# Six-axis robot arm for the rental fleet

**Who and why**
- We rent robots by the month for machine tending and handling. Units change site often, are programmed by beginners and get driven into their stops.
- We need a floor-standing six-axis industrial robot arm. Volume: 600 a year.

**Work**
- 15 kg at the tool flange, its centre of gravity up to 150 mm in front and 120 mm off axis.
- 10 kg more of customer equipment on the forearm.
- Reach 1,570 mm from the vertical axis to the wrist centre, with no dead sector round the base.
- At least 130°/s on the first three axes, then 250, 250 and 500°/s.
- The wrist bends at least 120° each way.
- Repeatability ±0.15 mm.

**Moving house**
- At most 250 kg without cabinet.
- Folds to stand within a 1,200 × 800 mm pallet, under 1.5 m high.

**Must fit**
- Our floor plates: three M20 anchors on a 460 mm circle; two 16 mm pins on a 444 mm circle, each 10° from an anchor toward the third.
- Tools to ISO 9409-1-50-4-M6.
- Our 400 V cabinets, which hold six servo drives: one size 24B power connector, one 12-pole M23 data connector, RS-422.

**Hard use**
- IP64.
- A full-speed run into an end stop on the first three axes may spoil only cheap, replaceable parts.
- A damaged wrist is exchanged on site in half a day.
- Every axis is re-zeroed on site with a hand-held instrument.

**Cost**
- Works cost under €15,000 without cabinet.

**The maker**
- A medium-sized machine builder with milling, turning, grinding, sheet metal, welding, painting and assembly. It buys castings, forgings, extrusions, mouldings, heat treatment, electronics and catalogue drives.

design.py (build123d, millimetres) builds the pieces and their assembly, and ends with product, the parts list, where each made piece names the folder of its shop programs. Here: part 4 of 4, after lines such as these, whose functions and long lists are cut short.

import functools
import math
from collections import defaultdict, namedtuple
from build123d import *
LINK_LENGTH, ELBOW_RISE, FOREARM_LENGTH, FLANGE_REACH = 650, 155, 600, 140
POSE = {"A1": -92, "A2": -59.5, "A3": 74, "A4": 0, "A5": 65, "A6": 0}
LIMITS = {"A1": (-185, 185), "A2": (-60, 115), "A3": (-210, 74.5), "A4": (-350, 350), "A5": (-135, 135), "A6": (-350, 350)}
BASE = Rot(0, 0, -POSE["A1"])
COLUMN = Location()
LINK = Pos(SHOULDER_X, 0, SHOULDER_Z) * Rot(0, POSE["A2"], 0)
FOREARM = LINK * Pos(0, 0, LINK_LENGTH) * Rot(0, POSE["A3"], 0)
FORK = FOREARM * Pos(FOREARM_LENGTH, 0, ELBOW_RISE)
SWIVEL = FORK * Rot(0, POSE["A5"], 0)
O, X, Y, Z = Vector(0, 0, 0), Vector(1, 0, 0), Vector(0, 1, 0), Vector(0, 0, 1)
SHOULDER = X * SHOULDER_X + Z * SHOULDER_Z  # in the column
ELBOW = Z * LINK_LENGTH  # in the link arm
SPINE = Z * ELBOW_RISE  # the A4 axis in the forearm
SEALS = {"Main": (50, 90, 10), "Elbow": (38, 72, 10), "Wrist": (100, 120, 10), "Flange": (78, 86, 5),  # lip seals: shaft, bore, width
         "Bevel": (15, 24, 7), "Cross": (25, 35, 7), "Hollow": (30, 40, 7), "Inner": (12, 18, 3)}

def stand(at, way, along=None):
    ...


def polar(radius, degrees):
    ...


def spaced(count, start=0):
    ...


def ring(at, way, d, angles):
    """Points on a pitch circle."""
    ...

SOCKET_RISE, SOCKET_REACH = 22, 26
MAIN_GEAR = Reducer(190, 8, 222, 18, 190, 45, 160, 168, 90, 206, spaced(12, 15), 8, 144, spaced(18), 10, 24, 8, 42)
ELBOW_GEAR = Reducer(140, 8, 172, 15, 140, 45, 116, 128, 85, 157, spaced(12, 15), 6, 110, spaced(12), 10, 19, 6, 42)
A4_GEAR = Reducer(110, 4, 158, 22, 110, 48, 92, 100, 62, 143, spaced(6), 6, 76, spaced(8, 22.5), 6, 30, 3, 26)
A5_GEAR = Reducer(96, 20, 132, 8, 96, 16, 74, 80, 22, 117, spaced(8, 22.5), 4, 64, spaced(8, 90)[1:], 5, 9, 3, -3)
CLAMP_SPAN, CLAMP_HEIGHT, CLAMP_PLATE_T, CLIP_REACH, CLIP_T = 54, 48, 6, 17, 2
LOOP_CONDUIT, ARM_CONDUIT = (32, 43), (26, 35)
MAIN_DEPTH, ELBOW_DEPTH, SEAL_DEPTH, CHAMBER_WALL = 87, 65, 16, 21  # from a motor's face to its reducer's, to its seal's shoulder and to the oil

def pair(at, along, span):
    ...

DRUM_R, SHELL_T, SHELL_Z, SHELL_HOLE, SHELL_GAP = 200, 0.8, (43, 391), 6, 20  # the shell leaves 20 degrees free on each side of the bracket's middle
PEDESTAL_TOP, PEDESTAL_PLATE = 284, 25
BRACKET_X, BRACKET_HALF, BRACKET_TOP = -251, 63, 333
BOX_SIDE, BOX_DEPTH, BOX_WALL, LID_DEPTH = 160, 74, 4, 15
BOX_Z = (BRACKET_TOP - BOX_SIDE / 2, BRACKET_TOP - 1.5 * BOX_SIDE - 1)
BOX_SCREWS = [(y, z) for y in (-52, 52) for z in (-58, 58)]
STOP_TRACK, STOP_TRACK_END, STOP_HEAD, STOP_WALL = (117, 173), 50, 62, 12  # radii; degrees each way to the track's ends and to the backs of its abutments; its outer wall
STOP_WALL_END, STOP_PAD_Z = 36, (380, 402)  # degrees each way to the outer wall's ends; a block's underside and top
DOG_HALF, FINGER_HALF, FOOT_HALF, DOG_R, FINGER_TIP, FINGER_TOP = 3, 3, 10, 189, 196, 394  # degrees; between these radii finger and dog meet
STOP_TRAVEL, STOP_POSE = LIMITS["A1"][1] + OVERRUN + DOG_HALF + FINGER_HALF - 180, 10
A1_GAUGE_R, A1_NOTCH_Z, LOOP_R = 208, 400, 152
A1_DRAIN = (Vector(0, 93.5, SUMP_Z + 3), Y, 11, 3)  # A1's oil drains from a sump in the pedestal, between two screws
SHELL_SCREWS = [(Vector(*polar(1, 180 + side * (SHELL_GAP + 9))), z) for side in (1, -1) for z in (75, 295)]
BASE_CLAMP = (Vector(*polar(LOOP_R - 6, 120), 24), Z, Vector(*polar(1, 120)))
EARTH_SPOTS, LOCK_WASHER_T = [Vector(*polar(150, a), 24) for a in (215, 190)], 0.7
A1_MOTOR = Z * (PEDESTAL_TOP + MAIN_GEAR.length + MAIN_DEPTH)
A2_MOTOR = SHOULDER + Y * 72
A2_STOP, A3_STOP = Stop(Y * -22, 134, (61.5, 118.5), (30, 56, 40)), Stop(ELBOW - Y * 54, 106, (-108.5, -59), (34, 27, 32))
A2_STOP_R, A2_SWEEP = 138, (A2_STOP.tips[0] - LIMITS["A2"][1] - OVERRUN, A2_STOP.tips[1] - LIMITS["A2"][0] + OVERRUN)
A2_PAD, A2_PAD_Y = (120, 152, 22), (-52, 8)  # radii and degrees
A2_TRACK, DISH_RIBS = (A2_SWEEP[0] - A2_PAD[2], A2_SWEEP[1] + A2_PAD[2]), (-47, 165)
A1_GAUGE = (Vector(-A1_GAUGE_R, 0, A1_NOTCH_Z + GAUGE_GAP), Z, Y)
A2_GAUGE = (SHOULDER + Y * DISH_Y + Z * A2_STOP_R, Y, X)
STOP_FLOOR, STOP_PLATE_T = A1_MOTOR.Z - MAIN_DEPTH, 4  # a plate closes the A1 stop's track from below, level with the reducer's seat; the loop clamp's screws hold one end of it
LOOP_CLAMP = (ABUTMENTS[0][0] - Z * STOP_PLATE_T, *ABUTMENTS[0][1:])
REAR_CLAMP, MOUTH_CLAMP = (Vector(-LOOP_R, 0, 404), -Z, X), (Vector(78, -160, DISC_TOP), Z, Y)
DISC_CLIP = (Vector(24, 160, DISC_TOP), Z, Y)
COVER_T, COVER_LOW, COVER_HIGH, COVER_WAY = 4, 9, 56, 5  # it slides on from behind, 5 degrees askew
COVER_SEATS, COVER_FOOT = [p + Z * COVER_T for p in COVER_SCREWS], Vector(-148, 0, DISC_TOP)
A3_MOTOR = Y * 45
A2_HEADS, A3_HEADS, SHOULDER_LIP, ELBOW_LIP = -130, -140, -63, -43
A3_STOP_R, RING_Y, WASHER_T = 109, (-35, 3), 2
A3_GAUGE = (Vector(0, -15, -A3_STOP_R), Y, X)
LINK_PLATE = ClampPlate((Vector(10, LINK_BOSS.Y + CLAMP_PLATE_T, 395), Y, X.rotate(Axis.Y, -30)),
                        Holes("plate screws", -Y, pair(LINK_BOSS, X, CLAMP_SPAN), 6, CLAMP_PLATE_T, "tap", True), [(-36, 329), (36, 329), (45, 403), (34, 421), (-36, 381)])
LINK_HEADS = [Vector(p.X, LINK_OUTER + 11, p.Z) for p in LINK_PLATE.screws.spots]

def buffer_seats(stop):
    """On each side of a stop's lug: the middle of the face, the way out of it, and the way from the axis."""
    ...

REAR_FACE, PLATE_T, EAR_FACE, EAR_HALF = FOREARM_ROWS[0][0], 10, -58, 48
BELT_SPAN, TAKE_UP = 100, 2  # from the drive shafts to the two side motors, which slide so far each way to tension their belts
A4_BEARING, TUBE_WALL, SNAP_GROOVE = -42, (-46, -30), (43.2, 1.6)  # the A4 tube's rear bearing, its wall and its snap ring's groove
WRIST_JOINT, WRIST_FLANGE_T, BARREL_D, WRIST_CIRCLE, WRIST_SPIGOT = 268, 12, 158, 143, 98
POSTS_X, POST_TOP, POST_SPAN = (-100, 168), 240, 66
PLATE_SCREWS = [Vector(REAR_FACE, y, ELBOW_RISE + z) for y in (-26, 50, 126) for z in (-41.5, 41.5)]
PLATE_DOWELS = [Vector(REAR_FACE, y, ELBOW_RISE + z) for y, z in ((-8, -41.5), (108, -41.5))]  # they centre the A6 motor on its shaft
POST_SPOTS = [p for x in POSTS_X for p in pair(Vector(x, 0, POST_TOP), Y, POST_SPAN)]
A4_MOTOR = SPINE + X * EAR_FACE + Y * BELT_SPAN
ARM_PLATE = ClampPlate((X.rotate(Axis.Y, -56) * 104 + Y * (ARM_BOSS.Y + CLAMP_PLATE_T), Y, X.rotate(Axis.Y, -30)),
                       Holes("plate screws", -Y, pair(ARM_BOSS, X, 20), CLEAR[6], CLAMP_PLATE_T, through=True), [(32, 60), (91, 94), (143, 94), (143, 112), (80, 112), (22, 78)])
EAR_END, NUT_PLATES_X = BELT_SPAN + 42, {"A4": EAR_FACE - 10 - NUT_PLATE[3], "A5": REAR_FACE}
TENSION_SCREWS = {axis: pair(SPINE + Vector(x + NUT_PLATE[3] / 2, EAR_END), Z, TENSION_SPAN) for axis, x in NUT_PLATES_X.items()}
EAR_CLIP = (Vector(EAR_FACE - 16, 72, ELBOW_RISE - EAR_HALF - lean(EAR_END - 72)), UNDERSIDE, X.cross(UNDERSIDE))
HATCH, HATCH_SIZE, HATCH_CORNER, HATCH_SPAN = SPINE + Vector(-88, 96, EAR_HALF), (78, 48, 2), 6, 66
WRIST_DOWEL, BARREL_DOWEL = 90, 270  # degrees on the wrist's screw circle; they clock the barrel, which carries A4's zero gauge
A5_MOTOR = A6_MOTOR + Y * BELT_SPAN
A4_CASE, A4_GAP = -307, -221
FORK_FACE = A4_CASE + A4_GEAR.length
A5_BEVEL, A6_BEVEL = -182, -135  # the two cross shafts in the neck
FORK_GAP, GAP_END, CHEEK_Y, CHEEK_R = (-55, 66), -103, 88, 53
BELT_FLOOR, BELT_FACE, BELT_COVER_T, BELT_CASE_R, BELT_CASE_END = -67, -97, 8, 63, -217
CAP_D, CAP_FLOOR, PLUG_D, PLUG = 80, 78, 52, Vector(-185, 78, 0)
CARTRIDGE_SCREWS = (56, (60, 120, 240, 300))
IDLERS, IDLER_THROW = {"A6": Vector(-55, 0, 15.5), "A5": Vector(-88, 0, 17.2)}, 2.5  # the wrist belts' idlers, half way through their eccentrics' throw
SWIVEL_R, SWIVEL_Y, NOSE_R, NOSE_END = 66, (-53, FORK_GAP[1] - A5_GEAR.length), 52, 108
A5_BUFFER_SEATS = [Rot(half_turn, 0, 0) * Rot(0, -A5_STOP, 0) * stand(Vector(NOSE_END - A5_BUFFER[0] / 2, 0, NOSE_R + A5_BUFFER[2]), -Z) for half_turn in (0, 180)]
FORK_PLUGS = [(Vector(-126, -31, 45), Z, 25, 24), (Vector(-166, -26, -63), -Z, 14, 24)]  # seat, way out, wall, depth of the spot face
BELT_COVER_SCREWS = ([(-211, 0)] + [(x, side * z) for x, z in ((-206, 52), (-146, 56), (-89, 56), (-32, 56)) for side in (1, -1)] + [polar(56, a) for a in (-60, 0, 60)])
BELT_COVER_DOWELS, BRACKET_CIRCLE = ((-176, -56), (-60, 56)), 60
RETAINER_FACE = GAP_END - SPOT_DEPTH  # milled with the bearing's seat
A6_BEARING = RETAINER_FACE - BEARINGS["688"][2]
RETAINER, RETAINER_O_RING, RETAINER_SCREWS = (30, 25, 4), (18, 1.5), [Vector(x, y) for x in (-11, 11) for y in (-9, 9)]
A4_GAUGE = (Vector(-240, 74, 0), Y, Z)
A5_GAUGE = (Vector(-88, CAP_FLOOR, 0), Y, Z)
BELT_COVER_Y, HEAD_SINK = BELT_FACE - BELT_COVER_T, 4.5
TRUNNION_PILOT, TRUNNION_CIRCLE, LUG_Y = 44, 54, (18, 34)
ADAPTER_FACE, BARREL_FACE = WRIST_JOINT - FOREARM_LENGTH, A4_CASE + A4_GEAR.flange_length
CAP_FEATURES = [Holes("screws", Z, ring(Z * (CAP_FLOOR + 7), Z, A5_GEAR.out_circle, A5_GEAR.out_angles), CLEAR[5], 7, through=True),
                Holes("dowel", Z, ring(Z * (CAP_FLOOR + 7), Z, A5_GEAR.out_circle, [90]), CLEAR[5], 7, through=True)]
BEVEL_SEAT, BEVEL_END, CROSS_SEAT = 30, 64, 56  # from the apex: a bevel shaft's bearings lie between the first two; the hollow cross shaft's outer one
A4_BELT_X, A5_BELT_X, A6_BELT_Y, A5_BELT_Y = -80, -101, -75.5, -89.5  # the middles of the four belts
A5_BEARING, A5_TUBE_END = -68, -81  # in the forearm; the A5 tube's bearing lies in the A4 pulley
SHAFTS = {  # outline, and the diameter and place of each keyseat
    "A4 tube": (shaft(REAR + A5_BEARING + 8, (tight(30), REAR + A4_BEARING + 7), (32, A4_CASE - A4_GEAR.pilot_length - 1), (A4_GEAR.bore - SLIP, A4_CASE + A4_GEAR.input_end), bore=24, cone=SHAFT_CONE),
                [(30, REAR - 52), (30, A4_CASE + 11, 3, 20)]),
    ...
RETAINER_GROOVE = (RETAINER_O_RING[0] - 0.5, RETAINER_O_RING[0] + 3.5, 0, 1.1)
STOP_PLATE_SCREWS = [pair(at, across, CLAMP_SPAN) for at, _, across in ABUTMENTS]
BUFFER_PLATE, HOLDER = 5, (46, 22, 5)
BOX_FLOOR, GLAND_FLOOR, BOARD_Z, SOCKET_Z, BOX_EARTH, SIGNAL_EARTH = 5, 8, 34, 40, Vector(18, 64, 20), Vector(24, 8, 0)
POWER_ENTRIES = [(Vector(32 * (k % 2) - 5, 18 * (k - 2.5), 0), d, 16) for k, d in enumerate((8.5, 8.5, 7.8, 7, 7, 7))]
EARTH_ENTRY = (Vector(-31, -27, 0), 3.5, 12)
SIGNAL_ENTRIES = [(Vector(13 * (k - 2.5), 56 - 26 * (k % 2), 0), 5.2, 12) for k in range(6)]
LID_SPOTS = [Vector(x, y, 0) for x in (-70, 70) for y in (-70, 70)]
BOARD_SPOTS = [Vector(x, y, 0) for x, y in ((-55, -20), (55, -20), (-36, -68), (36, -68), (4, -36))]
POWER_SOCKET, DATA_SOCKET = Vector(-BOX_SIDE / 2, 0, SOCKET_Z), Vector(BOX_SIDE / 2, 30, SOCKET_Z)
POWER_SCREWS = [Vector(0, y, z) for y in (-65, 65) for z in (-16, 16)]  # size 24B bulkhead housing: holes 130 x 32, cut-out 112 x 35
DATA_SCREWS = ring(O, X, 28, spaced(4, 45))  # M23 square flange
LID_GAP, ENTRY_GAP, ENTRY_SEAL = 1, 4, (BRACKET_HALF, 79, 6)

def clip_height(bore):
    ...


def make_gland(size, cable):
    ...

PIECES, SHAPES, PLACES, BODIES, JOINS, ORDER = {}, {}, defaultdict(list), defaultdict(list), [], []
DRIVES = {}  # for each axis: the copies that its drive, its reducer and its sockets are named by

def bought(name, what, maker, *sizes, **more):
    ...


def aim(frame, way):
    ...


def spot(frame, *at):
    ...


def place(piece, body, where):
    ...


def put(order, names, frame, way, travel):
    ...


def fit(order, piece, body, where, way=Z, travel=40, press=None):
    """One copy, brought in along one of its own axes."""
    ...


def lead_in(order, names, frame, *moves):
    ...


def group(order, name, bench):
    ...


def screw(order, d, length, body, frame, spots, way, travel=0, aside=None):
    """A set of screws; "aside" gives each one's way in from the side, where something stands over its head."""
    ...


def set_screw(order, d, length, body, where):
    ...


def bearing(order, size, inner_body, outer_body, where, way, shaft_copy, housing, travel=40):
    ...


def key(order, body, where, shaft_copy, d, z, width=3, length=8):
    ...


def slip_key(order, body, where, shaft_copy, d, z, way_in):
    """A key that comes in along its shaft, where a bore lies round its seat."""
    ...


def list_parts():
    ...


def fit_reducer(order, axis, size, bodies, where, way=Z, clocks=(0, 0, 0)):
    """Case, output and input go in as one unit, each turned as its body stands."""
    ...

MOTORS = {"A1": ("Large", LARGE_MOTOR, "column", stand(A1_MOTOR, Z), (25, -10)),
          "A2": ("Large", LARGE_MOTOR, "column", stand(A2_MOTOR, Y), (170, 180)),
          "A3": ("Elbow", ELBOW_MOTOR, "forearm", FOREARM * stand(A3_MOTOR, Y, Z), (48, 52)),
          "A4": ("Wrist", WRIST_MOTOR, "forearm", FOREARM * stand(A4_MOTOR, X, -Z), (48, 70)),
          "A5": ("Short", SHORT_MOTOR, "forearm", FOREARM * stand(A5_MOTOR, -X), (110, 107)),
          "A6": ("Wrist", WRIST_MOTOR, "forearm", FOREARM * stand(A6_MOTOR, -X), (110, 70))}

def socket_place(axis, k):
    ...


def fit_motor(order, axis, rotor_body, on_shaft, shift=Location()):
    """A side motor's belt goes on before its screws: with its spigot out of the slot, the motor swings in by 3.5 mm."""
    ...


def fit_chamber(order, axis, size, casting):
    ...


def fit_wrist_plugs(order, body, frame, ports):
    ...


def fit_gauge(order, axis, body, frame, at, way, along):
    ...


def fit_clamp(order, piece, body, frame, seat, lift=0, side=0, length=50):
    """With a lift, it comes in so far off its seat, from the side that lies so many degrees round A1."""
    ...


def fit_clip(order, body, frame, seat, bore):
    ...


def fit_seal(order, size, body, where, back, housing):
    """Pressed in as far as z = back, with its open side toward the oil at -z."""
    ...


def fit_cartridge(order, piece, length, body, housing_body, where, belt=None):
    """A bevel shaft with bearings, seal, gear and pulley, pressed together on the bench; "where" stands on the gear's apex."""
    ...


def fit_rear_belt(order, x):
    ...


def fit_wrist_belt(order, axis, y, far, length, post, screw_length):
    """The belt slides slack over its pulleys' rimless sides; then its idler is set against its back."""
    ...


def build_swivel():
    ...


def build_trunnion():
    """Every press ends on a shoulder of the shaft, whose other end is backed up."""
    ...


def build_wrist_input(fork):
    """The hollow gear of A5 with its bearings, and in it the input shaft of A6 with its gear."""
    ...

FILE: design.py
def build_wrist():
    order, spine = [], FORK * stand(O, X)
    fork = fit(order, "Fork", "fork", FORK)
    fit(order, "Seal ring", "fork", spine, -Z, 30, fork)
    put(order, group(order, "wrist input", build_wrist_input(fork)), FORK, -X, 150)
    bearing(order, "688", "A6 drive", "fork", spine * Pos(0, 0, A6_BEARING), Z, "A6 input shaft-1", fork)
    gap_end = spine * Pos(0, 0, RETAINER_FACE)
    JOINS.append([fit(order, "E-clip", "A6 drive", gap_end, -X, 12), "A6 input shaft-1", "snap"])
    bench = []
    fit(bench, "Bearing retainer", "fork", gap_end)
    fit(bench, "Retainer O-ring", "fork", gap_end * Pos(0, 0, RETAINER_GROOVE[3] / 2), -Z, 5)
    put(order, group(order, "retainer", bench), gap_end, Z, 10)
    screw(order, 3, 10, "fork", gap_end, [p + Z * RETAINER[2] for p in RETAINER_SCREWS], Z)
    for seat in A5_BUFFER_SEATS:
        JOINS.append([fit(order, "A5 buffer", "fork", FORK * seat, Z, 30), fork, "glue"])
    for axis, length, x, belt in (("A6", "Short", A6_BEVEL, A6_BELT_Y), ("A5", "Long", A5_BEVEL, A5_BELT_Y)):
        where = FORK * stand(X * x, -Y)
        fit_cartridge(order, "Fork cartridge", length, axis + " bevel shaft", "fork", where, belt)
        screw(order, 4, 12, "fork", where, ring(Z * (-BELT_FLOOR - 4), Z, *CARTRIDGE_SCREWS), Z)

    bench = []
    barrel = fit(bench, "Wrist barrel", "forearm", spine)
    fit(bench, "Wrist shaft seal", "forearm", spine * stand(Z * (A4_GAP - 1), -Z), -Z, 15, barrel)
    fit(bench, "Long dowel", "forearm", spine * stand(*ring(Z * (BARREL_FACE + 11), Z, WRIST_CIRCLE, [BARREL_DOWEL]), -Z), Z, 15, barrel)
    _, output, _ = fit_reducer(bench, "A4", "A4", ("forearm", "fork", "A4 drive"), spine * Pos(0, 0, A4_CASE), -Z)
    fit_seal(bench, "Hollow", "fork", FORK * stand(X * FORK_FACE, -X), SEALS["Hollow"][2], output)
    adapter = fit(bench, "Wrist adapter", "forearm", spine, -Z, 20)
    fit(bench, "Dowel", "forearm", spine * stand(*ring(Z * (ADAPTER_FACE + 11), Z, WRIST_CIRCLE, [WRIST_DOWEL]), -Z), Z, 15, adapter)
    screw(bench, 6, 50, "forearm", spine, ring(Z * (ADAPTER_FACE + 8), Z, A4_GEAR.case_circle, A4_GEAR.case_angles), -Z)
    put(order, group(order, "barrel", bench), FORK, -X, 70)
    screw(order, 6, 75, "fork", spine, ring(Z * (A4_CASE + 3), Z, A4_GEAR.out_circle, A4_GEAR.out_angles), -Z)

    put(order, group(order, "swivel", build_swivel()), FORK, X, 150)
    cheek = FORK * stand(O, Y)
    fit(order, "Dowel", "fork", cheek * Pos(0, A5_GEAR.out_circle / 2, CAP_FLOOR - 18), Z, 30, fork)
    fit(order, "Cheek cap", "fork", cheek)
    screw(order, 5, 30, "fork", cheek, CAP_FEATURES[0].spots, Z)
    put(order, group(order, "trunnion", build_trunnion()), FORK, -Y, 150)
    screw(order, 4, 20, "swivel", SWIVEL, ring(Y * (BELT_FLOOR + 4.5), Y, TRUNNION_CIRCLE, spaced(4, 45)), -Y)
    fit_wrist_belt(order, "A6", A6_BELT_Y, A6_BEVEL, 400, "Short eccentric", 25)
    fit_wrist_belt(order, "A5", A5_BELT_Y, A5_BEVEL, 490, "Long eccentric", 40)
    for x, z in BELT_COVER_DOWELS:
        fit(order, "Dowel", "fork", FORK * stand(Vector(x, BELT_COVER_Y + 18, z), -Y), Z, 20, fork)
    fit(order, "Belt cover", "fork", FORK, -Y, 20)
    screw(order, 5, 14, "fork", FORK, [Vector(x, BELT_COVER_Y + HEAD_SINK, z) for x, z in BELT_COVER_SCREWS], -Y)
    for p in ring(Y * (BELT_COVER_Y + 1.5), Y, BRACKET_CIRCLE, spaced(4, 45)):
        set_screw(order, 5, 6, "fork", FORK * stand(p, -Y))
    fit(order, "Access plug", "fork", FORK * stand(PLUG, Y), Z, 15, fork)
    fit_wrist_plugs(order, "fork", FORK, FORK_PLUGS)
    JOINS.append([fit(order, "Rating plate", "fork", FORK * stand(A5_GAUGE[0] - X * 18, Y), Z, 15), fork, "glue"])
    fit_gauge(order, "A5", "fork", FORK, *A5_GAUGE)
    fit_gauge(order, "A4", "forearm", FORK, *A4_GAUGE)
    return order


def fit_keyed_shaft(order, piece, body, seats, way, travel):
    bench, front = [], FORK * stand(O, X)
    name = fit(bench, piece, body, front)
    for seat in seats:
        key(bench, body, front, name, *seat)
    put(order, group(order, body, bench), FORK, way, travel)


def fit_nut_plate(order, axis):
    fit(order, "Nut plate", "forearm", FOREARM * stand(SPINE + Vector(NUT_PLATES_X[axis], BELT_SPAN), X), -Z, 60)
    screw(order, 3, 16, "forearm", FOREARM, [p - Y for p in TENSION_SCREWS[axis]], Y)


def fit_tubes(order, forearm):
    """Their pulleys are pressed on before the wrist is fitted, while the tubes' front ends stand free and can be backed up."""
    spine, front = FOREARM * stand(SPINE, X), FORK * stand(O, X)
    housing, carrier = forearm, "forearm"
    for axis, size, clip, x, belt in (("A4", "6806", "Snap ring", A4_BEARING, A4_BELT_X), ("A5", "6804", "Small snap ring", A5_BEARING, A5_BELT_X)):
        body, tube, (rear_seat, front_seat) = f"{axis} drive", f"{axis} tube-1", SHAFTS[f"{axis} tube"][1]
        bearing(order, size, body, carrier, spine * Pos(0, 0, x), -Z, tube, housing, 85)
        JOINS.append([fit(order, clip, carrier, spine * stand(Z * x, -Z), Z, 80), housing, "snap"])
        fit_keyed_shaft(order, f"{axis} tube", body, [front_seat], X, 420)
        slip_key(order, body, front, tube, *rear_seat, Z * -70)
        housing, carrier = fit(order, f"{axis} pulley", body, spine * Pos(0, 0, belt), -Z, 80, tube), body


def build_forearm():
    order, elbow = [], FOREARM * stand(A3_MOTOR - Y * ELBOW_DEPTH, -Y)
    forearm = fit(order, "Forearm", "forearm", FOREARM)
    fit_reducer(order, "A3", "Elbow", ("forearm", "link arm", "A3 rotor"), elbow, Z, (0, POSE["A3"], 90))
    screw(order, 6, 30, "forearm", elbow, ring(Z * ELBOW_GEAR.flange_length, Z, ELBOW_GEAR.case_circle, ELBOW_GEAR.case_angles), Z)
    fit_chamber(order, "A3", "Elbow", forearm)
    fit_tubes(order, forearm)
    put(order, group(order, "wrist", build_wrist()), FOREARM, X, 130)
    screw(order, 6, 22, "forearm", FOREARM, ring(SPINE + X * (WRIST_JOINT - WRIST_FLANGE_T), X, WRIST_CIRCLE, spaced(12, 15)), -X, aside=lambda p: (p - SPINE - X * p.X) / 2)
    fit_keyed_shaft(order, "A6 shaft", "A6 drive", SHAFTS["A6 shaft"][1], -X, 510)
    fit_nut_plate(order, "A4")
    fit_motor(order, "A4", "A4 rotor", "A4 motor pulley", Pos(0, 0, A4_BELT_X - EAR_FACE) * Rot(180, 0, 0))
    fit_rear_belt(order, A5_BELT_X)
    fit_nut_plate(order, "A5")
    for p in PLATE_DOWELS:
        fit(order, "Dowel", "forearm", FOREARM * stand(p + X * 10, -X), Z, 20, forearm)
    fit(order, "Motor plate", "forearm", FOREARM, -X, 30)
    screw(order, 5, 20, "forearm", FOREARM, [p - X * PLATE_T for p in PLATE_SCREWS], -X)
    fit_motor(order, "A5", "A5 rotor", "A5 motor pulley", Pos(0, 0, A5_MOTOR.X - A5_BELT_X))
    fit_motor(order, "A6", "A6 drive", "A6 coupling")
    fit(order, "Belt hatch", "forearm", FOREARM * stand(HATCH - Z * HATCH_SIZE[2], Z, Y), Z, 10)
    screw(order, 4, 12, "forearm", FOREARM, pair(HATCH, Y, HATCH_SPAN), Z)
    fit_motor(order, "A3", "A3 rotor", "Elbow coupling")
    fit_gauge(order, "A3", "forearm", FOREARM, *A3_GAUGE)
    fit(order, "Arm clamp plate", "forearm", FOREARM, Y, 30)
    screw(order, 6, 22, "forearm", FOREARM, [p + Y * CLAMP_PLATE_T for p in ARM_PLATE.screws.spots], Y)
    fit_clip(order, "forearm", FOREARM, EAR_CLIP, 16)
    put(order, [place("Post screw", "forearm", FOREARM * Pos(p + Z * 8)) for p in POST_SPOTS], FOREARM, Z, 15)
    return order


def build_link_arm():
    order = []
    fit(order, "Link arm", "link arm", LINK)
    for piece, stop in (("A2 buffer", A2_STOP), ("A3 buffer", A3_STOP)):
        for where in (LINK * stand(*seat) for seat in buffer_seats(stop)):
            fit(order, piece, "link arm", where, Z, 10)
            screw(order, 6, 14, "link arm", where, [Z * BUFFER_PLATE], Z, 55)
    return order


BOXES = [BASE * stand(Vector(BRACKET_X - ENTRY_GAP, 0, z), -X, -Y) for z in BOX_Z]


def fit_earth_screw(order, where):
    fit(order, "Earth lock washer", "base", where, Z, 12)
    fit(order, "Earth screw", "base", where * Pos(0, 0, LOCK_WASHER_T + 1), Z, 12)  # the lead's ring lies under its head


def build_boxes(order):
    """Both are wired on the bench, where a spanner reaches every gland, and come to the robot on the ends of the finished harness."""
    power, signal = BOXES
    benches = {"Power": [], "Signal": []}
    for (name, bench), where, entries in zip(benches.items(), BOXES, ([*POWER_ENTRIES, EARTH_ENTRY], SIGNAL_ENTRIES)):
        fit(bench, f"{name} box", "base", where)
        fit(bench, f"{name} entry seal", "base", where * Pos(0, 0, -1.25 * ENTRY_GAP), -Z)
        put(bench, [place("Box spacer", "base", where * Pos(*p, -ENTRY_GAP)) for p in BOX_SCREWS], where, -Z, 10)
        DRIVES[name + " glands"] = [fit(bench, bought(f"Gland for {cable:g}", f"GLAND M{size}", make_gland, size, cable, finish="nickel"), "base", where * stand(at, -Z), Z, 10)
                                    for at, cable, size in entries]
        fit_earth_screw(bench, where * (Pos(BOX_EARTH) if name == "Power" else stand(SIGNAL_EARTH, -Z)))
    put(benches["Power"], [place(piece, "base", power * stand(POWER_SOCKET, -X)) for piece in ("Power socket", "Power hood")], power, -X, 20)
    screw(benches["Power"], 4, 12, "base", power, [POWER_SOCKET + p - X * 4 for p in POWER_SCREWS], -X)
    fit(benches["Signal"], "Data socket", "base", signal * stand(DATA_SOCKET, X), Z, 15)
    screw(benches["Signal"], 3, 8, "base", signal, [DATA_SOCKET + p + X * 3 for p in DATA_SCREWS], X)
    for (name, bench), where in zip(benches.items(), BOXES):
        put(order, group(order, f"{name} box", bench), where, Z, 40)
    for where in BOXES:
        screw(order, 5, 16, "base", where, [Vector(*p, BOX_FLOOR) for p in BOX_SCREWS], Z)
    fit(order, "Resolver board", "base", signal * Pos(0, 0, BOARD_Z), Z, 70)  # it covers two of the box's screws, and takes the harness's finished plugs
    screw(order, 3, 8, "base", signal, [p + Z * (BOARD_Z + 1.6) for p in BOARD_SPOTS], Z)


def screw_link(order, g, heads, length, travel):
    spots = ring(heads, Y, g.out_circle, g.out_angles)
    put(order, [place("Link washer", "link arm", LINK * stand(p, -Y)) for p in spots], LINK, -Y, travel)
    screw(order, g.out_screw, length, "link arm", LINK, [p - Y * WASHER_T for p in spots], -Y, travel)


def build_robot():
    order, bench = ORDER, []
    list_parts()
    fit(order, "Base", "base", BASE)
    fit(order, "Oil plug", "base", BASE * stand(*A1_DRAIN[:2]), Z, 12)
    for p in EARTH_SPOTS:
        fit_earth_screw(order, BASE * Pos(p))

    column = fit(bench, "Column", "column", COLUMN)
    for start in (A2_TRACK[0], A2_SWEEP[1]):
        JOINS.append([fit(bench, "A2 stop pad", "column", stand(SHOULDER + Y * A2_PAD_Y[1], -Y) * Rot(0, 0, start), Z, 70), column, "glue"])
    for start in (-STOP_TRACK_END, STOP_TRAVEL + FOOT_HALF):
        JOINS.append([fit(bench, "Stop pad", "column", Pos(0, 0, STOP_PAD_Z[0]) * Rot(0, 0, start), -Z), column, "glue"])
    fit(bench, "Trailing stop", "trailing stop", Rot(0, 0, STOP_POSE), -Z)
    fit(bench, "Stop plate", "column", COLUMN, -Z, 20)
    screw(bench, 6, 22, "column", COLUMN, [p - Z * STOP_PLATE_T for p in STOP_PLATE_SCREWS[1]], -Z)
    for axis, carrier, clock in (("A1", "base", POSE["A1"]), ("A2", "link arm", -POSE["A2"])):
        where = MOTORS[axis][3] * stand(-Z * MAIN_DEPTH, -Z)
        fit_reducer(bench, axis, "Main", ("column", carrier, axis + " rotor"), where, Z, (0, clock, 0))
        screw(bench, 8, 40, "column", where, ring(Z * MAIN_GEAR.flange_length, Z, MAIN_GEAR.case_circle, MAIN_GEAR.case_angles), Z)
        fit_chamber(bench, axis, "Main", column)
    put(order, group(order, "column", bench), COLUMN, Z, 140)
    screw(order, 10, 45, "base", BASE, ring(Z * (PEDESTAL_TOP - PEDESTAL_PLATE), Z, MAIN_GEAR.out_circle, MAIN_GEAR.out_angles), -Z)
    fit_clip(order, "column", COLUMN, DISC_CLIP, 18)
    for axis, gauge in (("A1", A1_GAUGE), ("A2", A2_GAUGE)):
        fit_motor(order, axis, axis + " rotor", "Main coupling")
        fit_gauge(order, axis, "column", COLUMN, *gauge)

    put(order, group(order, "link arm", build_link_arm()), LINK, -Y, 130)
    screw_link(order, MAIN_GEAR, Y * A2_HEADS, 45, 150)
    put(order, group(order, "forearm", build_forearm()), LINK, Y, 80)
    screw_link(order, ELBOW_GEAR, ELBOW + Y * A3_HEADS, 55, 60)

    # The harness goes in here, motor plugs first, through the bracket's window and the open drum; then its clamps are closed, and the covers go over it.
    build_boxes(order)
    fit_clamp(order, "Conduit clamp", "base", BASE, BASE_CLAMP, 150, 7)
    fit_clamp(order, "Conduit clamp", "column", COLUMN, LOOP_CLAMP, 15, 55, 60)
    for seat, side in ((REAR_CLAMP, 180), (MOUTH_CLAMP, -90)):
        fit_clamp(order, "Arm clamp", "column", COLUMN, seat, 15, side)
    bench = []  # this clamp is closed outside the link arm's window, and drawn in with the conduit
    fit(bench, "Link clamp plate", "link arm", LINK)
    fit_clamp(bench, "Arm clamp", "link arm", LINK, LINK_PLATE.seat)
    lead_in(order, group(order, "link clamp", bench), LINK, Vector(-4, 5), Z * 150, Y * -100)
    screw(order, 6, 14, "link arm", LINK, LINK_HEADS, -Y)
    fit_clamp(order, "Arm clamp", "forearm", FOREARM, ARM_PLATE.seat)
    order.append({"put": [place("Base shell", "base", BASE)], "in_place": "opened"})  # about 10 N spring its mouth open to 400 mm, at a third of yield
    for way, z in SHELL_SCREWS:
        screw(order, 5, 10, "base", BASE, [way * DRUM_R + Z * z], way)
    lead_in(order, [place("Cable cover", "column", COLUMN)], Rot(0, 0, COVER_WAY), Z * 24, X * -380)
    screw(order, 5, 14, "column", COLUMN, COVER_SEATS, Z, aside=lambda p: Vector(-200, 0, 250))
    for rim in (where * Pos(0, 0, BOX_DEPTH) for where in BOXES):
        fit(order, "Lid gasket", "base", rim * Pos(0, 0, -0.25 * LID_GAP), Z, 10)
        put(order, [place("Lid washer", "base", rim * Pos(p)) for p in LID_SPOTS], rim, Z, 10)
        fit(order, "Box lid", "base", rim * Pos(0, 0, LID_GAP), Z, 20)
        screw(order, 5, 16, "base", rim, [p + Z * (LID_GAP + LID_DEPTH - 7) for p in LID_SPOTS], Z)


def hinge(name, on, frame, at, way, moves=None):
    joint = {"name": name, "type": "hinge", "on": on, "moves": moves or name, "at": spot(frame, at), "axis": aim(frame, way)}
    return {**joint, "range": [end - POSE[name] for end in LIMITS[name]]} if name in LIMITS else joint


def copies(piece):
    shape = SHAPES[piece]()
    return [where * shape for where in PLACES[piece]]


# ---------------------------------------------------------------- wiring
# The cabinet holds supplies, servo drivers and stop circuit; its cables end at the two junction boxes.
#   600 V DC link, six servo drivers -> power socket -> one screened cable to each motor: A1, A2 5.6 A; A3 2.8 A; A4 to A6 1.3 A (2.5 x at peak)
#   24 V brake output, 3.5 A         -> power socket -> two cores of the same cables: 0.9, 0.6 and 0.35 A a brake
#   24 V electronics, 0.2 A          -> data socket -> resolver board -> one screened cable to each resolver and thermistor
#   RS-422 from the board to the controller; the stop button opens the drives' contactor and drops the brakes
#   protective earth                 -> power socket -> base, both boxes, and each motor's frame
# The drivers limit each motor's current and trip on its thermistor. A resolver's cores lie in twisted pairs.
# Screens end on the plugs' shells and in the boxes' glands, and each box has its earth lead; the cores listed leave the screens out
# The harness is made, glanded, crimped and tested on the bench with both boxes on it, and is renewed with them: all the rest of it passes the bracket's one window.
POWER_CABLES = {"Large": ("6x1.0", 5.6, 0.9), "Elbow": ("6x0.75", 2.8, 0.6), "Wrist": ("6x0.5", 1.3, 0.35), "Short": ("6x0.5", 1.3, 0.35)}
RESOLVER_CORES = (("EXC", "white"), ("GND", "brown"), ("SIN{}_P", "green"), ("SIN{}_N", "yellow"), ("COS{}_P", "grey"), ("COS{}_N", "pink"), ("TEMP{}_P", "blue"), ("GND", "red"))
DATA_WIRES = (("+24V", "red", 0.2), ("GND", "black", 0.2), ("TX+", "white", 0.03), ("TX-", "brown", 0.03), ("RX-", "yellow", 0.03), ("RX+", "green", 0.03))

def harnesses():
    power, signal = BOXES

    def way(frame, *points):
        return [spot(frame, *p) for p in points]

    def hold(frame, at, along, **by):
        return {**by, "at": spot(frame, *at), "along": aim(frame, Vector(along).normalized())}

    def clamp(copy, after=None):
        piece, number = copy.split("-")
        return hold(PLACES[piece][int(number) - 1], Z * (CLAMP_HEIGHT / 2 if "clamp" in piece else clip_height(int(piece[-2:]))), Y, by=copy, **({"after": after or copy} if "clamp" in piece else {}))

    def round_a1(frame, *places, radius=LOOP_R):
        return way(frame, *[(*polar(radius, angle), z) for angle, z in places])

    def on_power_socket(y):
        # its contacts are crimped, and latch in the insert once the cables are through their glands
        return {"on": "Power socket-1", "by": "spring", "at": spot(power, POWER_SOCKET + X * 10 + Y * y), "out": aim(power, X), "row": aim(power, Z), "pitch": 4, "amps": 16}

    def on_base(k, angle):
        return {"on": f"Earth screw-{k + 1}", "by": "ring M6", "at": spot(BASE, EARTH_SPOTS[k] + Z * LOCK_WASHER_T), "out": aim(BASE, Vector(*polar(1, angle))), "row": Z}

    def entry(name, box, at, k):
        return hold(box, at - Z * 12, Z, by=DRIVES[name + " glands"][k])

    ends, cables = {}, []
    for n, (axis, (size, *_)) in enumerate(MOTORS.items(), 1):
        kind, amps, brake = POWER_CABLES[size]
        ends[f"X{n}"] = on_power_socket(14 * (n - 3.5))
        ends[f"J{n}"] = {"board": "Resolver board-1", "ref": f"J{n}", "keyed": "numbered sleeve", "fitted_in_place": True}
        for k, (name, plug) in enumerate(((f"B{n}", "M17 8"), (f"M{n}", "M23 6"))):
            where = socket_place(axis, k)
            ends[name] = {"on": DRIVES[axis + " sockets"][k], "by": plug, "at": spot(where, SOCKET_REACH, 0, SOCKET_RISE), "out": aim(where, X), "keyed": "numbered sleeve"}
        cores = [(f"U{n}", "black", amps), (f"V{n}", "brown", amps), ("PE", "green-yellow", 0), ("BRAKE+", "red", brake), ("BRAKE-", "blue", brake), (f"W{n}", "grey", amps)]
        cables += [{"kind": f"{kind} screened robot cable 600 V", "from": f"X{n}", "to": f"M{n}", "cores": [[net, str(k), str(k), *core] for k, (net, *core) in enumerate(cores, 1)]},
                   {"kind": "8x0.14 screened robot cable", "from": f"J{n}", "to": f"B{n}",
                    "cores": [[net.format(n), str(k), str(k), colour, 0.03] for k, (net, colour) in enumerate(RESOLVER_CORES, 1)]}]
    holds = {"tower": hold(BASE, (-194, -8, 145), Z), "foot": hold(BASE, (*polar(LOOP_R, 148), 48), polar(1, 52)),
             "base": clamp("Conduit clamp-1"), "loop": clamp("Conduit clamp-2"), "split": hold(COLUMN, (*polar(LOOP_R - 1, 73), 345), polar(1, 168)),
             "disc": clamp("Cable clip 18-1"), "shoulder": hold(COLUMN, DISC_CLIP[0] + X * 22 + Z * 11, X),
             "rear": clamp("Arm clamp-1"), "mouth": clamp("Arm clamp-2"), "link": clamp("Arm clamp-3", "@link clamp"), "arm": clamp("Arm clamp-4"),
             "side": hold(FOREARM, (-4, 82, 102), X), "ear": clamp("Cable clip 16-1")}
    for k, (thick, thin) in enumerate(zip(POWER_ENTRIES, SIGNAL_ENTRIES)):
        holds[f"P{k + 1}"], holds[f"S{k + 1}"] = entry("Power", power, thick[0], k), entry("Signal", signal, thin[0], k)
    runs = [*[[f"X{n}", inner, f"P{n}", outer, "tower"] for n, (inner, outer) in enumerate(((94, 92), (125, 110), (93, 130), (125, 150), (93, 165), (125, 195)), 1)],
            *[[f"J{n}", inner, f"S{n}", outer, "foot"] for n, (inner, outer) in enumerate(((90, 170), (69, 165), (90, 185), (69, 175), (90, 200), (69, 195)), 1)],
            {"via": ["tower", 175, *way(BASE, (-186, 24, 75)), "foot", 76, "base"], "cover": "ties"},
            # A1: a rolling loop in the drum
            {"via": ["base", 1160, *round_a1(BASE, *[(a, 48) for a in range(80, -101, -30)], (-141, 90), (-158, 195), (-141, 300), (-98, 342), radius=135), "loop"], "cover": f"conduit {LOOP_CONDUIT[0]}"},
            {"via": ["loop", 45, "split", 260, *way(COLUMN, (-20, 150, 344), (-68, 146, 388), (-28, 154, 432)), "disc", 22, "shoulder"], "cover": "ties"},
            ["shoulder", 316, *way(COLUMN, (170, 120, 520)), "B1"], ["shoulder", 311, *way(COLUMN, (160, 125, 520)), "M1"],
            ["shoulder", 281, *way(COLUMN, (155, 195, 510)), "B2"], ["shoulder", 241, *way(COLUMN, (138, 176, 505)), "M2"],
            {"via": ["split", 288, *round_a1(COLUMN, (110, 345), (145, 362)), "rear"], "cover": "ties"},
            # A2: across the axis into the link arm, where it is clamped; A3: out of its window and in a bow under the forearm
            {"via": ["rear", 338, *round_a1(COLUMN, (205, 378), (230, 384)), *way(COLUMN, (-27, -155, 408), (30, -160, 436)), "mouth",
                     745, *way(COLUMN, (190, -165, 475), (270, -172, 525), (320, -178, 590), (315, -182, 660)), *way(LINK, (0, -184, 70), (25, -180, 290)), "link",
                     726, *way(LINK, (-15, -190, 460), (-10, -215, 515), (30, -230, 560), (85, -220, 580), (145, -150, 550), (135, -45, 495), (90, 50, 505)), "arm"], "cover": f"conduit {ARM_CONDUIT[0]}"},
            {"via": ["arm", 76, "side", 76, "ear"], "cover": "ties"},
            ["side", 225, *way(FOREARM, (-25, 125, 92), (5, 155, 88), (50, 142, 88)), "B3"], ["side", 265, *way(FOREARM, (-38, 125, 85), (-5, 158, 76), (45, 132, 76)), "M3"],
            ["side", 160, *way(FOREARM, (-22, 122, 102), (12, 156, 98)), "B4"], ["side", 225, *way(FOREARM, (-45, 92, 88), (-92, 125, 85)), "M4"],
            ["ear", 116, "B5"], ["ear", 66, "M5"],
            ["ear", 220, *way(FOREARM, (-115, 40, 85), (-140, -20, 88), (-180, -45, 95)), "B6"], ["ear", 83, "M6"]]
    return [
        {"name": "Motor cables", "after": "Resolver board-1", "ends": ends, "holds": holds, "runs": runs, "cables": cables},
        {"name": "Data lead", "after": "Resolver board-1",
         "ends": {"J7": {"board": "Resolver board-1", "ref": "J7"},
                  "X31": {"on": "Data socket-1", "by": "solder", "at": spot(signal, DATA_SOCKET - X * 10), "out": aim(signal, -X), "row": aim(signal, Y), "pitch": 2.5}},
         "runs": [{"via": ["J7", 115, *way(signal, (42, -15, 52), (38, 20, 44)), "X31"], "cover": "twisted"}],
         "wires": [[net, f"J7.{k}", f"X31.{k}", f"AWG24 {colour}", amps] for k, (net, colour, amps) in enumerate(DATA_WIRES, 1)]},
        {"name": "Earth lead", "after": "@Signal box",
         "holds": {"gland": entry("Power", power, EARTH_ENTRY[0], -1)},
         "ends": {"socket": on_power_socket(-49), "insert": on_power_socket(49),
                  "box": {"on": "Earth screw-3", "by": "ring M6", "at": spot(power, BOX_EARTH + Z * LOCK_WASHER_T), "out": aim(power, -X), "row": aim(power, Z)},
                  "base": on_base(0, 135)},
         "runs": [["insert", 85, "box"], ["socket", 80, "gland", 350, *way(BASE, (-212, 20, 170), (-215, -44, 70), (-175, -52, 28)), "base"]],
         "wires": [["PE", "socket.1", "base.1", "2.5 mm2 green-yellow"], ["PE", "insert.1", "box.1", "2.5 mm2 green-yellow"]]},
        {"name": "Screen earth lead", "after": "@Signal box",
         "ends": {"box": {"on": "Earth screw-4", "by": "ring M6", "at": spot(signal, SIGNAL_EARTH - Z * LOCK_WASHER_T), "out": aim(signal, -X), "row": aim(signal, -Z)}, "base": on_base(1, 150)},
         "runs": [["box", 172, *way(BASE, (-238, 28, 84), (-200, 6, 36)), "base"]],
         "wires": [["PE", "box.1", "base.1", "2.5 mm2 green-yellow"]]}]


if __name__ == "__main__":
    build_robot()
    assembly = Compound(children=[
        *copies("Base"),  # Base
        *copies("Column"),  # Column
        *copies("Cable cover"),  # Cable cover
        *copies("Link arm"),  # Link arm
        *copies("Forearm"),  # Forearm
        *copies("Fork"),  # Fork
        *copies("Swivel"),  # Swivel
        *copies("Power box"),  # Power box
        *copies("Signal box"),  # Signal box
        *copies("Box lid"),  # Box lid
        *copies("Base shell"),  # Base shell
        *copies("Lid gasket"),  # Lid gasket
        *copies("Power entry seal"),  # Power entry seal
        *copies("Signal entry seal"),  # Signal entry seal
        *copies("A5 buffer"),  # A5 buffer
        *copies("Bearing retainer"),  # Bearing retainer
        *copies("Fork cartridge"),  # Fork cartridge
        *copies("Swivel cartridge"),  # Swivel cartridge
        *copies("Idler"),  # Idler
        *copies("Belt hatch"),  # Belt hatch
        *copies("Nut plate"),  # Nut plate
        *copies("Stop plate"),  # Stop plate
        *copies("Link clamp plate"),  # Link clamp plate
        *copies("Arm clamp plate"),  # Arm clamp plate
        *copies("Motor plate"),  # Motor plate
        *copies("Belt cover"),  # Belt cover
        *copies("Wrist adapter"),  # Wrist adapter
        *copies("Wrist barrel"),  # Wrist barrel
        *copies("Cheek cap"),  # Cheek cap
        *copies("Nose ring"),  # Nose ring
        *copies("Gauge holder"),  # Gauge holder
        *copies("Gauge cap"),  # Gauge cap
        *copies("Gauge sleeve"),  # Gauge sleeve
        *copies("Short gauge sleeve"),  # Short gauge sleeve
        *copies("Gauge collar"),  # Gauge collar
        *copies("Gauge tip"),  # Gauge tip
        *copies("Notch pin"),  # Notch pin
        *copies("Gauge spring"),  # Gauge spring
        *copies("A4 tube"),  # A4 tube
        *copies("A5 tube"),  # A5 tube
        *copies("A6 shaft"),  # A6 shaft
        *copies("A6 input shaft"),  # A6 input shaft
        *copies("Short bevel shaft"),  # Short bevel shaft
        *copies("Long bevel shaft"),  # Long bevel shaft
        *copies("A5 cross shaft"),  # A5 cross shaft
        *copies("Gear spacer"),  # Gear spacer
        *copies("Short spacer"),  # Short spacer
        *copies("Long spacer"),  # Long spacer
        *copies("Trunnion"),  # Trunnion
        *copies("A6 coupling"),  # A6 coupling
        *copies("Short eccentric"),  # Short eccentric
        *copies("Long eccentric"),  # Long eccentric
        *copies("Main coupling"),  # Main coupling
        *copies("Elbow coupling"),  # Elbow coupling
        *copies("Seal ring"),  # Seal ring
        *copies("Mitre gear"),  # Mitre gear
        *copies("Left mitre gear"),  # Left mitre gear
        *copies("Hollow mitre gear"),  # Hollow mitre gear
        *copies("Hollow cross shaft"),  # Hollow cross shaft
        *copies("Tool flange"),  # Tool flange
        *copies("Trailing stop"),  # Trailing stop
        *copies("A4 motor pulley"),  # A4 motor pulley
        *copies("A5 motor pulley"),  # A5 motor pulley
        *copies("A4 pulley"),  # A4 pulley
        *copies("A5 pulley"),  # A5 pulley
        *copies("Wrist pulley"),  # Wrist pulley
        *copies("Hollow pulley"),  # Hollow pulley
        *copies("Resolver board"),  # Resolver board
        *copies("Large motor stator"),  # Large motor stator
        *copies("Large motor rotor"),  # Large motor rotor
        *copies("Large motor brake"),  # Large motor brake
        *copies("Large motor resolver"),  # Large motor resolver
        *copies("Elbow motor stator"),  # Elbow motor stator
        *copies("Elbow motor rotor"),  # Elbow motor rotor
        *copies("Elbow motor brake"),  # Elbow motor brake
        *copies("Elbow motor resolver"),  # Elbow motor resolver
        *copies("Wrist motor stator"),  # Wrist motor stator
        *copies("Wrist motor rotor"),  # Wrist motor rotor
        *copies("Wrist motor brake"),  # Wrist motor brake
        *copies("Wrist motor resolver"),  # Wrist motor resolver
        *copies("Short motor stator"),  # Short motor stator
        *copies("Short motor rotor"),  # Short motor rotor
        *copies("Short motor brake"),  # Short motor brake
        *copies("Short motor resolver"),  # Short motor resolver
        *copies("Main reducer case"),  # Main reducer case
        *copies("Main reducer output"),  # Main reducer output
        *copies("Main reducer input"),  # Main reducer input
        *copies("Elbow reducer case"),  # Elbow reducer case
        *copies("Elbow reducer output"),  # Elbow reducer output
        *copies("Elbow reducer input"),  # Elbow reducer input
        *copies("A4 reducer case"),  # A4 reducer case
        *copies("A4 reducer output"),  # A4 reducer output
        *copies("A4 reducer input"),  # A4 reducer input
        *copies("A5 reducer case"),  # A5 reducer case
        *copies("A5 reducer output"),  # A5 reducer output
        *copies("A5 reducer input"),  # A5 reducer input
        *copies("A6 reducer case"),  # A6 reducer case
        *copies("A6 reducer output"),  # A6 reducer output
        *copies("A6 reducer input"),  # A6 reducer input
        *copies("Bearing 688 inner"),  # Bearing 688 inner
        *copies("Bearing 688 outer"),  # Bearing 688 outer
        *copies("Bearing 6900 inner"),  # Bearing 6900 inner
        *copies("Bearing 6900 outer"),  # Bearing 6900 outer
        *copies("Bearing 6901 inner"),  # Bearing 6901 inner
        *copies("Bearing 6901 outer"),  # Bearing 6901 outer
        *copies("Bearing 6902 inner"),  # Bearing 6902 inner
        *copies("Bearing 6902 outer"),  # Bearing 6902 outer
        *copies("Bearing 6804 inner"),  # Bearing 6804 inner
        *copies("Bearing 6804 outer"),  # Bearing 6804 outer
        *copies("Bearing 6805 inner"),  # Bearing 6805 inner
        *copies("Bearing 6805 outer"),  # Bearing 6805 outer
        *copies("Bearing 6701 inner"),  # Bearing 6701 inner
        *copies("Bearing 6701 outer"),  # Bearing 6701 outer
        *copies("Bearing 6904 inner"),  # Bearing 6904 inner
        *copies("Bearing 6904 outer"),  # Bearing 6904 outer
        *copies("Bearing 6806 inner"),  # Bearing 6806 inner
        *copies("Bearing 6806 outer"),  # Bearing 6806 outer
        *copies("Bearing 6906 inner"),  # Bearing 6906 inner
        *copies("Bearing 6906 outer"),  # Bearing 6906 outer
        *copies("Bearing 6813 inner"),  # Bearing 6813 inner
        *copies("Bearing 6813 outer"),  # Bearing 6813 outer
        *copies("Main shaft seal"),  # Main shaft seal
        *copies("Elbow shaft seal"),  # Elbow shaft seal
        *copies("Wrist shaft seal"),  # Wrist shaft seal
        *copies("Flange shaft seal"),  # Flange shaft seal
        *copies("Bevel shaft seal"),  # Bevel shaft seal
        *copies("Cross shaft seal"),  # Cross shaft seal
        *copies("Hollow shaft seal"),  # Hollow shaft seal
        *copies("Inner shaft seal"),  # Inner shaft seal
        *copies("Main O-ring"),  # Main O-ring
        *copies("Elbow O-ring"),  # Elbow O-ring
        *copies("Cartridge O-ring"),  # Cartridge O-ring
        *copies("Retainer O-ring"),  # Retainer O-ring
        *copies("Shim 10"),  # Shim 10
        *copies("Shim 25"),  # Shim 25
        *copies("Shim 30"),  # Shim 30
        *copies("Key 3x8"),  # Key 3x8
        *copies("Key 3x12"),  # Key 3x12
        *copies("Key 3x20"),  # Key 3x20
        *copies("Key 4x12"),  # Key 4x12
        *copies("Key 6x28"),  # Key 6x28
        *copies("Key 8x32"),  # Key 8x32
        *copies("Gauge pin"),  # Gauge pin
        *copies("Short gauge pin"),  # Short gauge pin
        *copies("Dowel"),  # Dowel
        *copies("Long dowel"),  # Long dowel
        *copies("A2 buffer"),  # A2 buffer
        *copies("A3 buffer"),  # A3 buffer
        *copies("Stop pad"),  # Stop pad
        *copies("A2 stop pad"),  # A2 stop pad
        *copies("Link washer"),  # Link washer
        *copies("Rating plate"),  # Rating plate
        *copies("Access plug"),  # Access plug
        *copies("Circlip"),  # Circlip
        *copies("Snap ring"),  # Snap ring
        *copies("Small snap ring"),  # Small snap ring
        *copies("E-clip"),  # E-clip
        *copies("Oil plug"),  # Oil plug
        *copies("Idler screw M5x25"),  # Idler screw M5x25
        *copies("Idler screw M5x40"),  # Idler screw M5x40
        *copies("Post screw"),  # Post screw
        *copies("Lid washer"),  # Lid washer
        *copies("Box spacer"),  # Box spacer
        *copies("Earth screw"),  # Earth screw
        *copies("Earth lock washer"),  # Earth lock washer
        *copies("Motor socket"),  # Motor socket
        *copies("Power socket"),  # Power socket
        *copies("Power hood"),  # Power hood
        *copies("Data socket"),  # Data socket
        *copies("Conduit clamp"),  # Conduit clamp
        *copies("Arm clamp"),  # Arm clamp
        *copies("Screw M8x40"),  # Screw M8x40
        *copies("Screw M10x45"),  # Screw M10x45
        *copies("Cable clip 18"),  # Cable clip 18
        *copies("Screw M5x12"),  # Screw M5x12
        *copies("Screw M10x30"),  # Screw M10x30
        *copies("Screw M4x12"),  # Screw M4x12
        *copies("Screw M6x14"),  # Screw M6x14
        *copies("Screw M6x30"),  # Screw M6x30
        *copies("Screw M3x10"),  # Screw M3x10
        *copies("Screw M6x50"),  # Screw M6x50
        *copies("Screw M6x60"),  # Screw M6x60
        *copies("Screw M6x75"),  # Screw M6x75
        *copies("Screw M4x50"),  # Screw M4x50
        *copies("Screw M4x30"),  # Screw M4x30
        *copies("Screw M4x16"),  # Screw M4x16
        *copies("Screw M5x30"),  # Screw M5x30
        *copies("Screw M4x20"),  # Screw M4x20
        *copies("A6 wrist belt"),  # A6 wrist belt
        *copies("A5 wrist belt"),  # A5 wrist belt
        *copies("Screw M5x14"),  # Screw M5x14
        *copies("Set screw M5x6"),  # Set screw M5x6
        *copies("Screw M6x22"),  # Screw M6x22
        *copies("Screw M3x16"),  # Screw M3x16
        *copies("Set screw M4x5"),  # Set screw M4x5
        *copies("Rear belt"),  # Rear belt
        *copies("Screw M5x22"),  # Screw M5x22
        *copies("Screw M5x20"),  # Screw M5x20
        *copies("Screw M5x16"),  # Screw M5x16
        *copies("Screw M8x25"),  # Screw M8x25
        *copies("Cable clip 16"),  # Cable clip 16
        *copies("Screw M10x55"),  # Screw M10x55
        *copies("Gland for 8.5"),  # Gland for 8.5
        *copies("Gland for 7.8"),  # Gland for 7.8
        *copies("Gland for 7"),  # Gland for 7
        *copies("Gland for 3.5"),  # Gland for 3.5
        *copies("Gland for 5.2"),  # Gland for 5.2
        *copies("Screw M3x8"),  # Screw M3x8
        *copies("Screw M5x10"),  # Screw M5x10
    ])
    stop_range = [-STOP_TRAVEL - STOP_POSE, STOP_TRAVEL - STOP_POSE]
    product = {
        "name": "Six-axis industrial robot, 15 kg",
        "yearly": 600,
        "pieces": PIECES, "bodies": BODIES, "joins": JOINS, "order": ORDER, "harnesses": harnesses(),
        "joints": [
            hinge("A1", "base", COLUMN, A1_MOTOR - Z * 120, Z, "column"),
            hinge("A2", "column", LINK, Y * -50, Y, "link arm"),
            hinge("A3", "link arm", FOREARM, Y * -55, Y, "forearm"),
            hinge("A4", "forearm", FORK, X * -265, X, "fork"),
            hinge("A5", "fork", FORK, O, Y, "swivel"),
            hinge("A6", "swivel", SWIVEL, X * NOSE_END, X, "flange"),
            hinge("A1 rotor", "column", COLUMN, A1_MOTOR, Z),
            hinge("A2 rotor", "column", COLUMN, A2_MOTOR, Y),
            hinge("A3 rotor", "forearm", FOREARM, A3_MOTOR, Y),
            hinge("A4 rotor", "forearm", FOREARM, A4_MOTOR, X),
            hinge("A4 drive", "forearm", FORK, X * A4_CASE, X),
            hinge("A5 rotor", "forearm", FOREARM, A5_MOTOR, -X),
            hinge("A5 drive", "fork", FORK, X * FORK_FACE, -X),
            hinge("A5 bevel shaft", "fork", FORK, X * A5_BEVEL - Y * BEVEL_SEAT, -Y),
            hinge("A5 input", "fork", FORK, Y * 32, -Y),
            hinge("A6 drive", "fork", FORK, X * GAP_END, -X),
            hinge("A6 bevel shaft", "fork", FORK, X * A6_BEVEL - Y * BEVEL_SEAT, -Y),
            hinge("A6 cross shaft", "swivel", SWIVEL, Y * SWIVEL_Y[0], -Y),
            hinge("A6 input", "swivel", SWIVEL, X * BEVEL_SEAT, X),
            hinge("A5 idler", "fork", FORK, IDLERS["A5"] + Y * A5_BELT_Y, -Y),
            hinge("A6 idler", "fork", FORK, IDLERS["A6"] + Y * A6_BELT_Y, -Y),
            {**hinge("trailing stop", "column", COLUMN, Z * STOP_FLOOR, Z), "range": stop_range}],  # it lies in its cast track with 1 mm of play a side
        "stops": [{"joint": "trailing stop", "at": end, "between": ["Trailing stop-1", f"Stop pad-{k}"]} for k, end in enumerate(stop_range, 1)],
        "followers": [{"joint": "trailing stop", "between": ["Trailing stop-1", "Base-1"], "pushed": True}],
        # Each train is listed with the other axes at rest. A4 also turns the A5 and A6 trains, and A5 the A6 train, which the controller makes up for
        "couples": [
            *[{"follows": follows, "drive": axis, "ratio": ratio, "between": DRIVES[axis + " gear"], "unit": True}
              for axis, follows, ratio in (("A1", "A1 rotor", -119), ("A2", "A2 rotor", 119), ("A3", "A3 rotor", -119), ("A4", "A4 drive", -100), ("A5", "A5 input", -101), ("A6", "A6 input", -50))],
            {"follows": "A4 rotor", "drive": "A4 drive", "between": ["A4 motor pulley-1", "A4 pulley-1"], "belt": "Rear belt-1"},
            {"follows": "A5 rotor", "drive": "A5 drive", "between": ["A5 motor pulley-1", "A5 pulley-1"], "belt": "Rear belt-2"},
            *[{"follows": follows, "drive": drive, "between": [DRIVES[follows + " pulley"], DRIVES[drive + " pulley"]], "belt": f"{drive[:2]} wrist belt-1"}
              for follows, drive in (("A5 bevel shaft", "A5 input"), ("A6 bevel shaft", "A6 cross shaft"))],
            *[{"follows": follows, "drive": drive, "between": [DRIVES[follows], DRIVES[drive + " pulley"]], "belt": f"{drive[:2]} wrist belt-1", "crossed": True}
              for follows, drive in (("A5 idler", "A5 input"), ("A6 idler", "A6 cross shaft"))],
            *[{"follows": follows, "drive": drive, "ratio": -1, "between": [DRIVES[follows + " mitre"], DRIVES[drive + " mitre"]]}
              for follows, drive in (("A5 drive", "A5 bevel shaft"), ("A6 cross shaft", "A6 input"), ("A6 drive", "A6 bevel shaft"))]],
        # motor torque x ratio x efficiency (0.84 on the main axes, 0.7 in the wrist), or the reducer's limit where that is less
        "drives": [{"joint": axis, "by": DRIVES[axis], "rated": rated, "peak": peak, "speed": speed, "brake": True, **coupled}
                   for axis, rated, peak, speed, coupled in (("A1", 900, 1960, 152, {}), ("A2", 900, 1960, 152, {}), ("A3", 400, 1000, 152, {}), ("A4", 63, 157, 284, {}),
                                                             ("A5", 63, 157, 293, {"with": "A4"}), ("A6", 25, 56, 604, {"with": "A4"}))],  # and with A5
        "tools": [{"on": "Tool flange-1", "at": spot(SWIVEL, X * FLANGE_REACH), "payload_kg": 15}],
        "show": [{"move": {"A1": 20, "A2": 60, "A3": -74, "A5": -65}, "seconds": 1.2},
                 {"move": {"A1": -30, "A2": 105, "A3": -60, "A5": -34, "A6": 90}, "seconds": 1.2},
                 {"move": {"A1": 50, "A2": 55, "A3": -95, "A4": 180, "A5": -120, "A6": -90}, "seconds": 1.4},
                 {"move": {"A1": 160, "A2": 100, "A3": -55, "A4": 0, "A5": -34, "A6": -270}, "seconds": 1.5},
                 {"move": {"A1": 0, "A2": 0, "A3": 0, "A5": 0, "A6": 0}, "seconds": 1.8}],
        "stands": False, "mounted": ["Base-1"],
        "spec": {"grams": 222000, "volts": 400, "ip": 64, "mates": [["Tool flange-1", "PCD 50"]],
                 "loads": [{"on": "Tool flange-1", "newtons": 150, "way": -Z}, {"on": "Forearm-1", "newtons": 100, "way": -Z, "at": spot(FOREARM, POSTS_X[1], 0, POST_TOP)}]}}
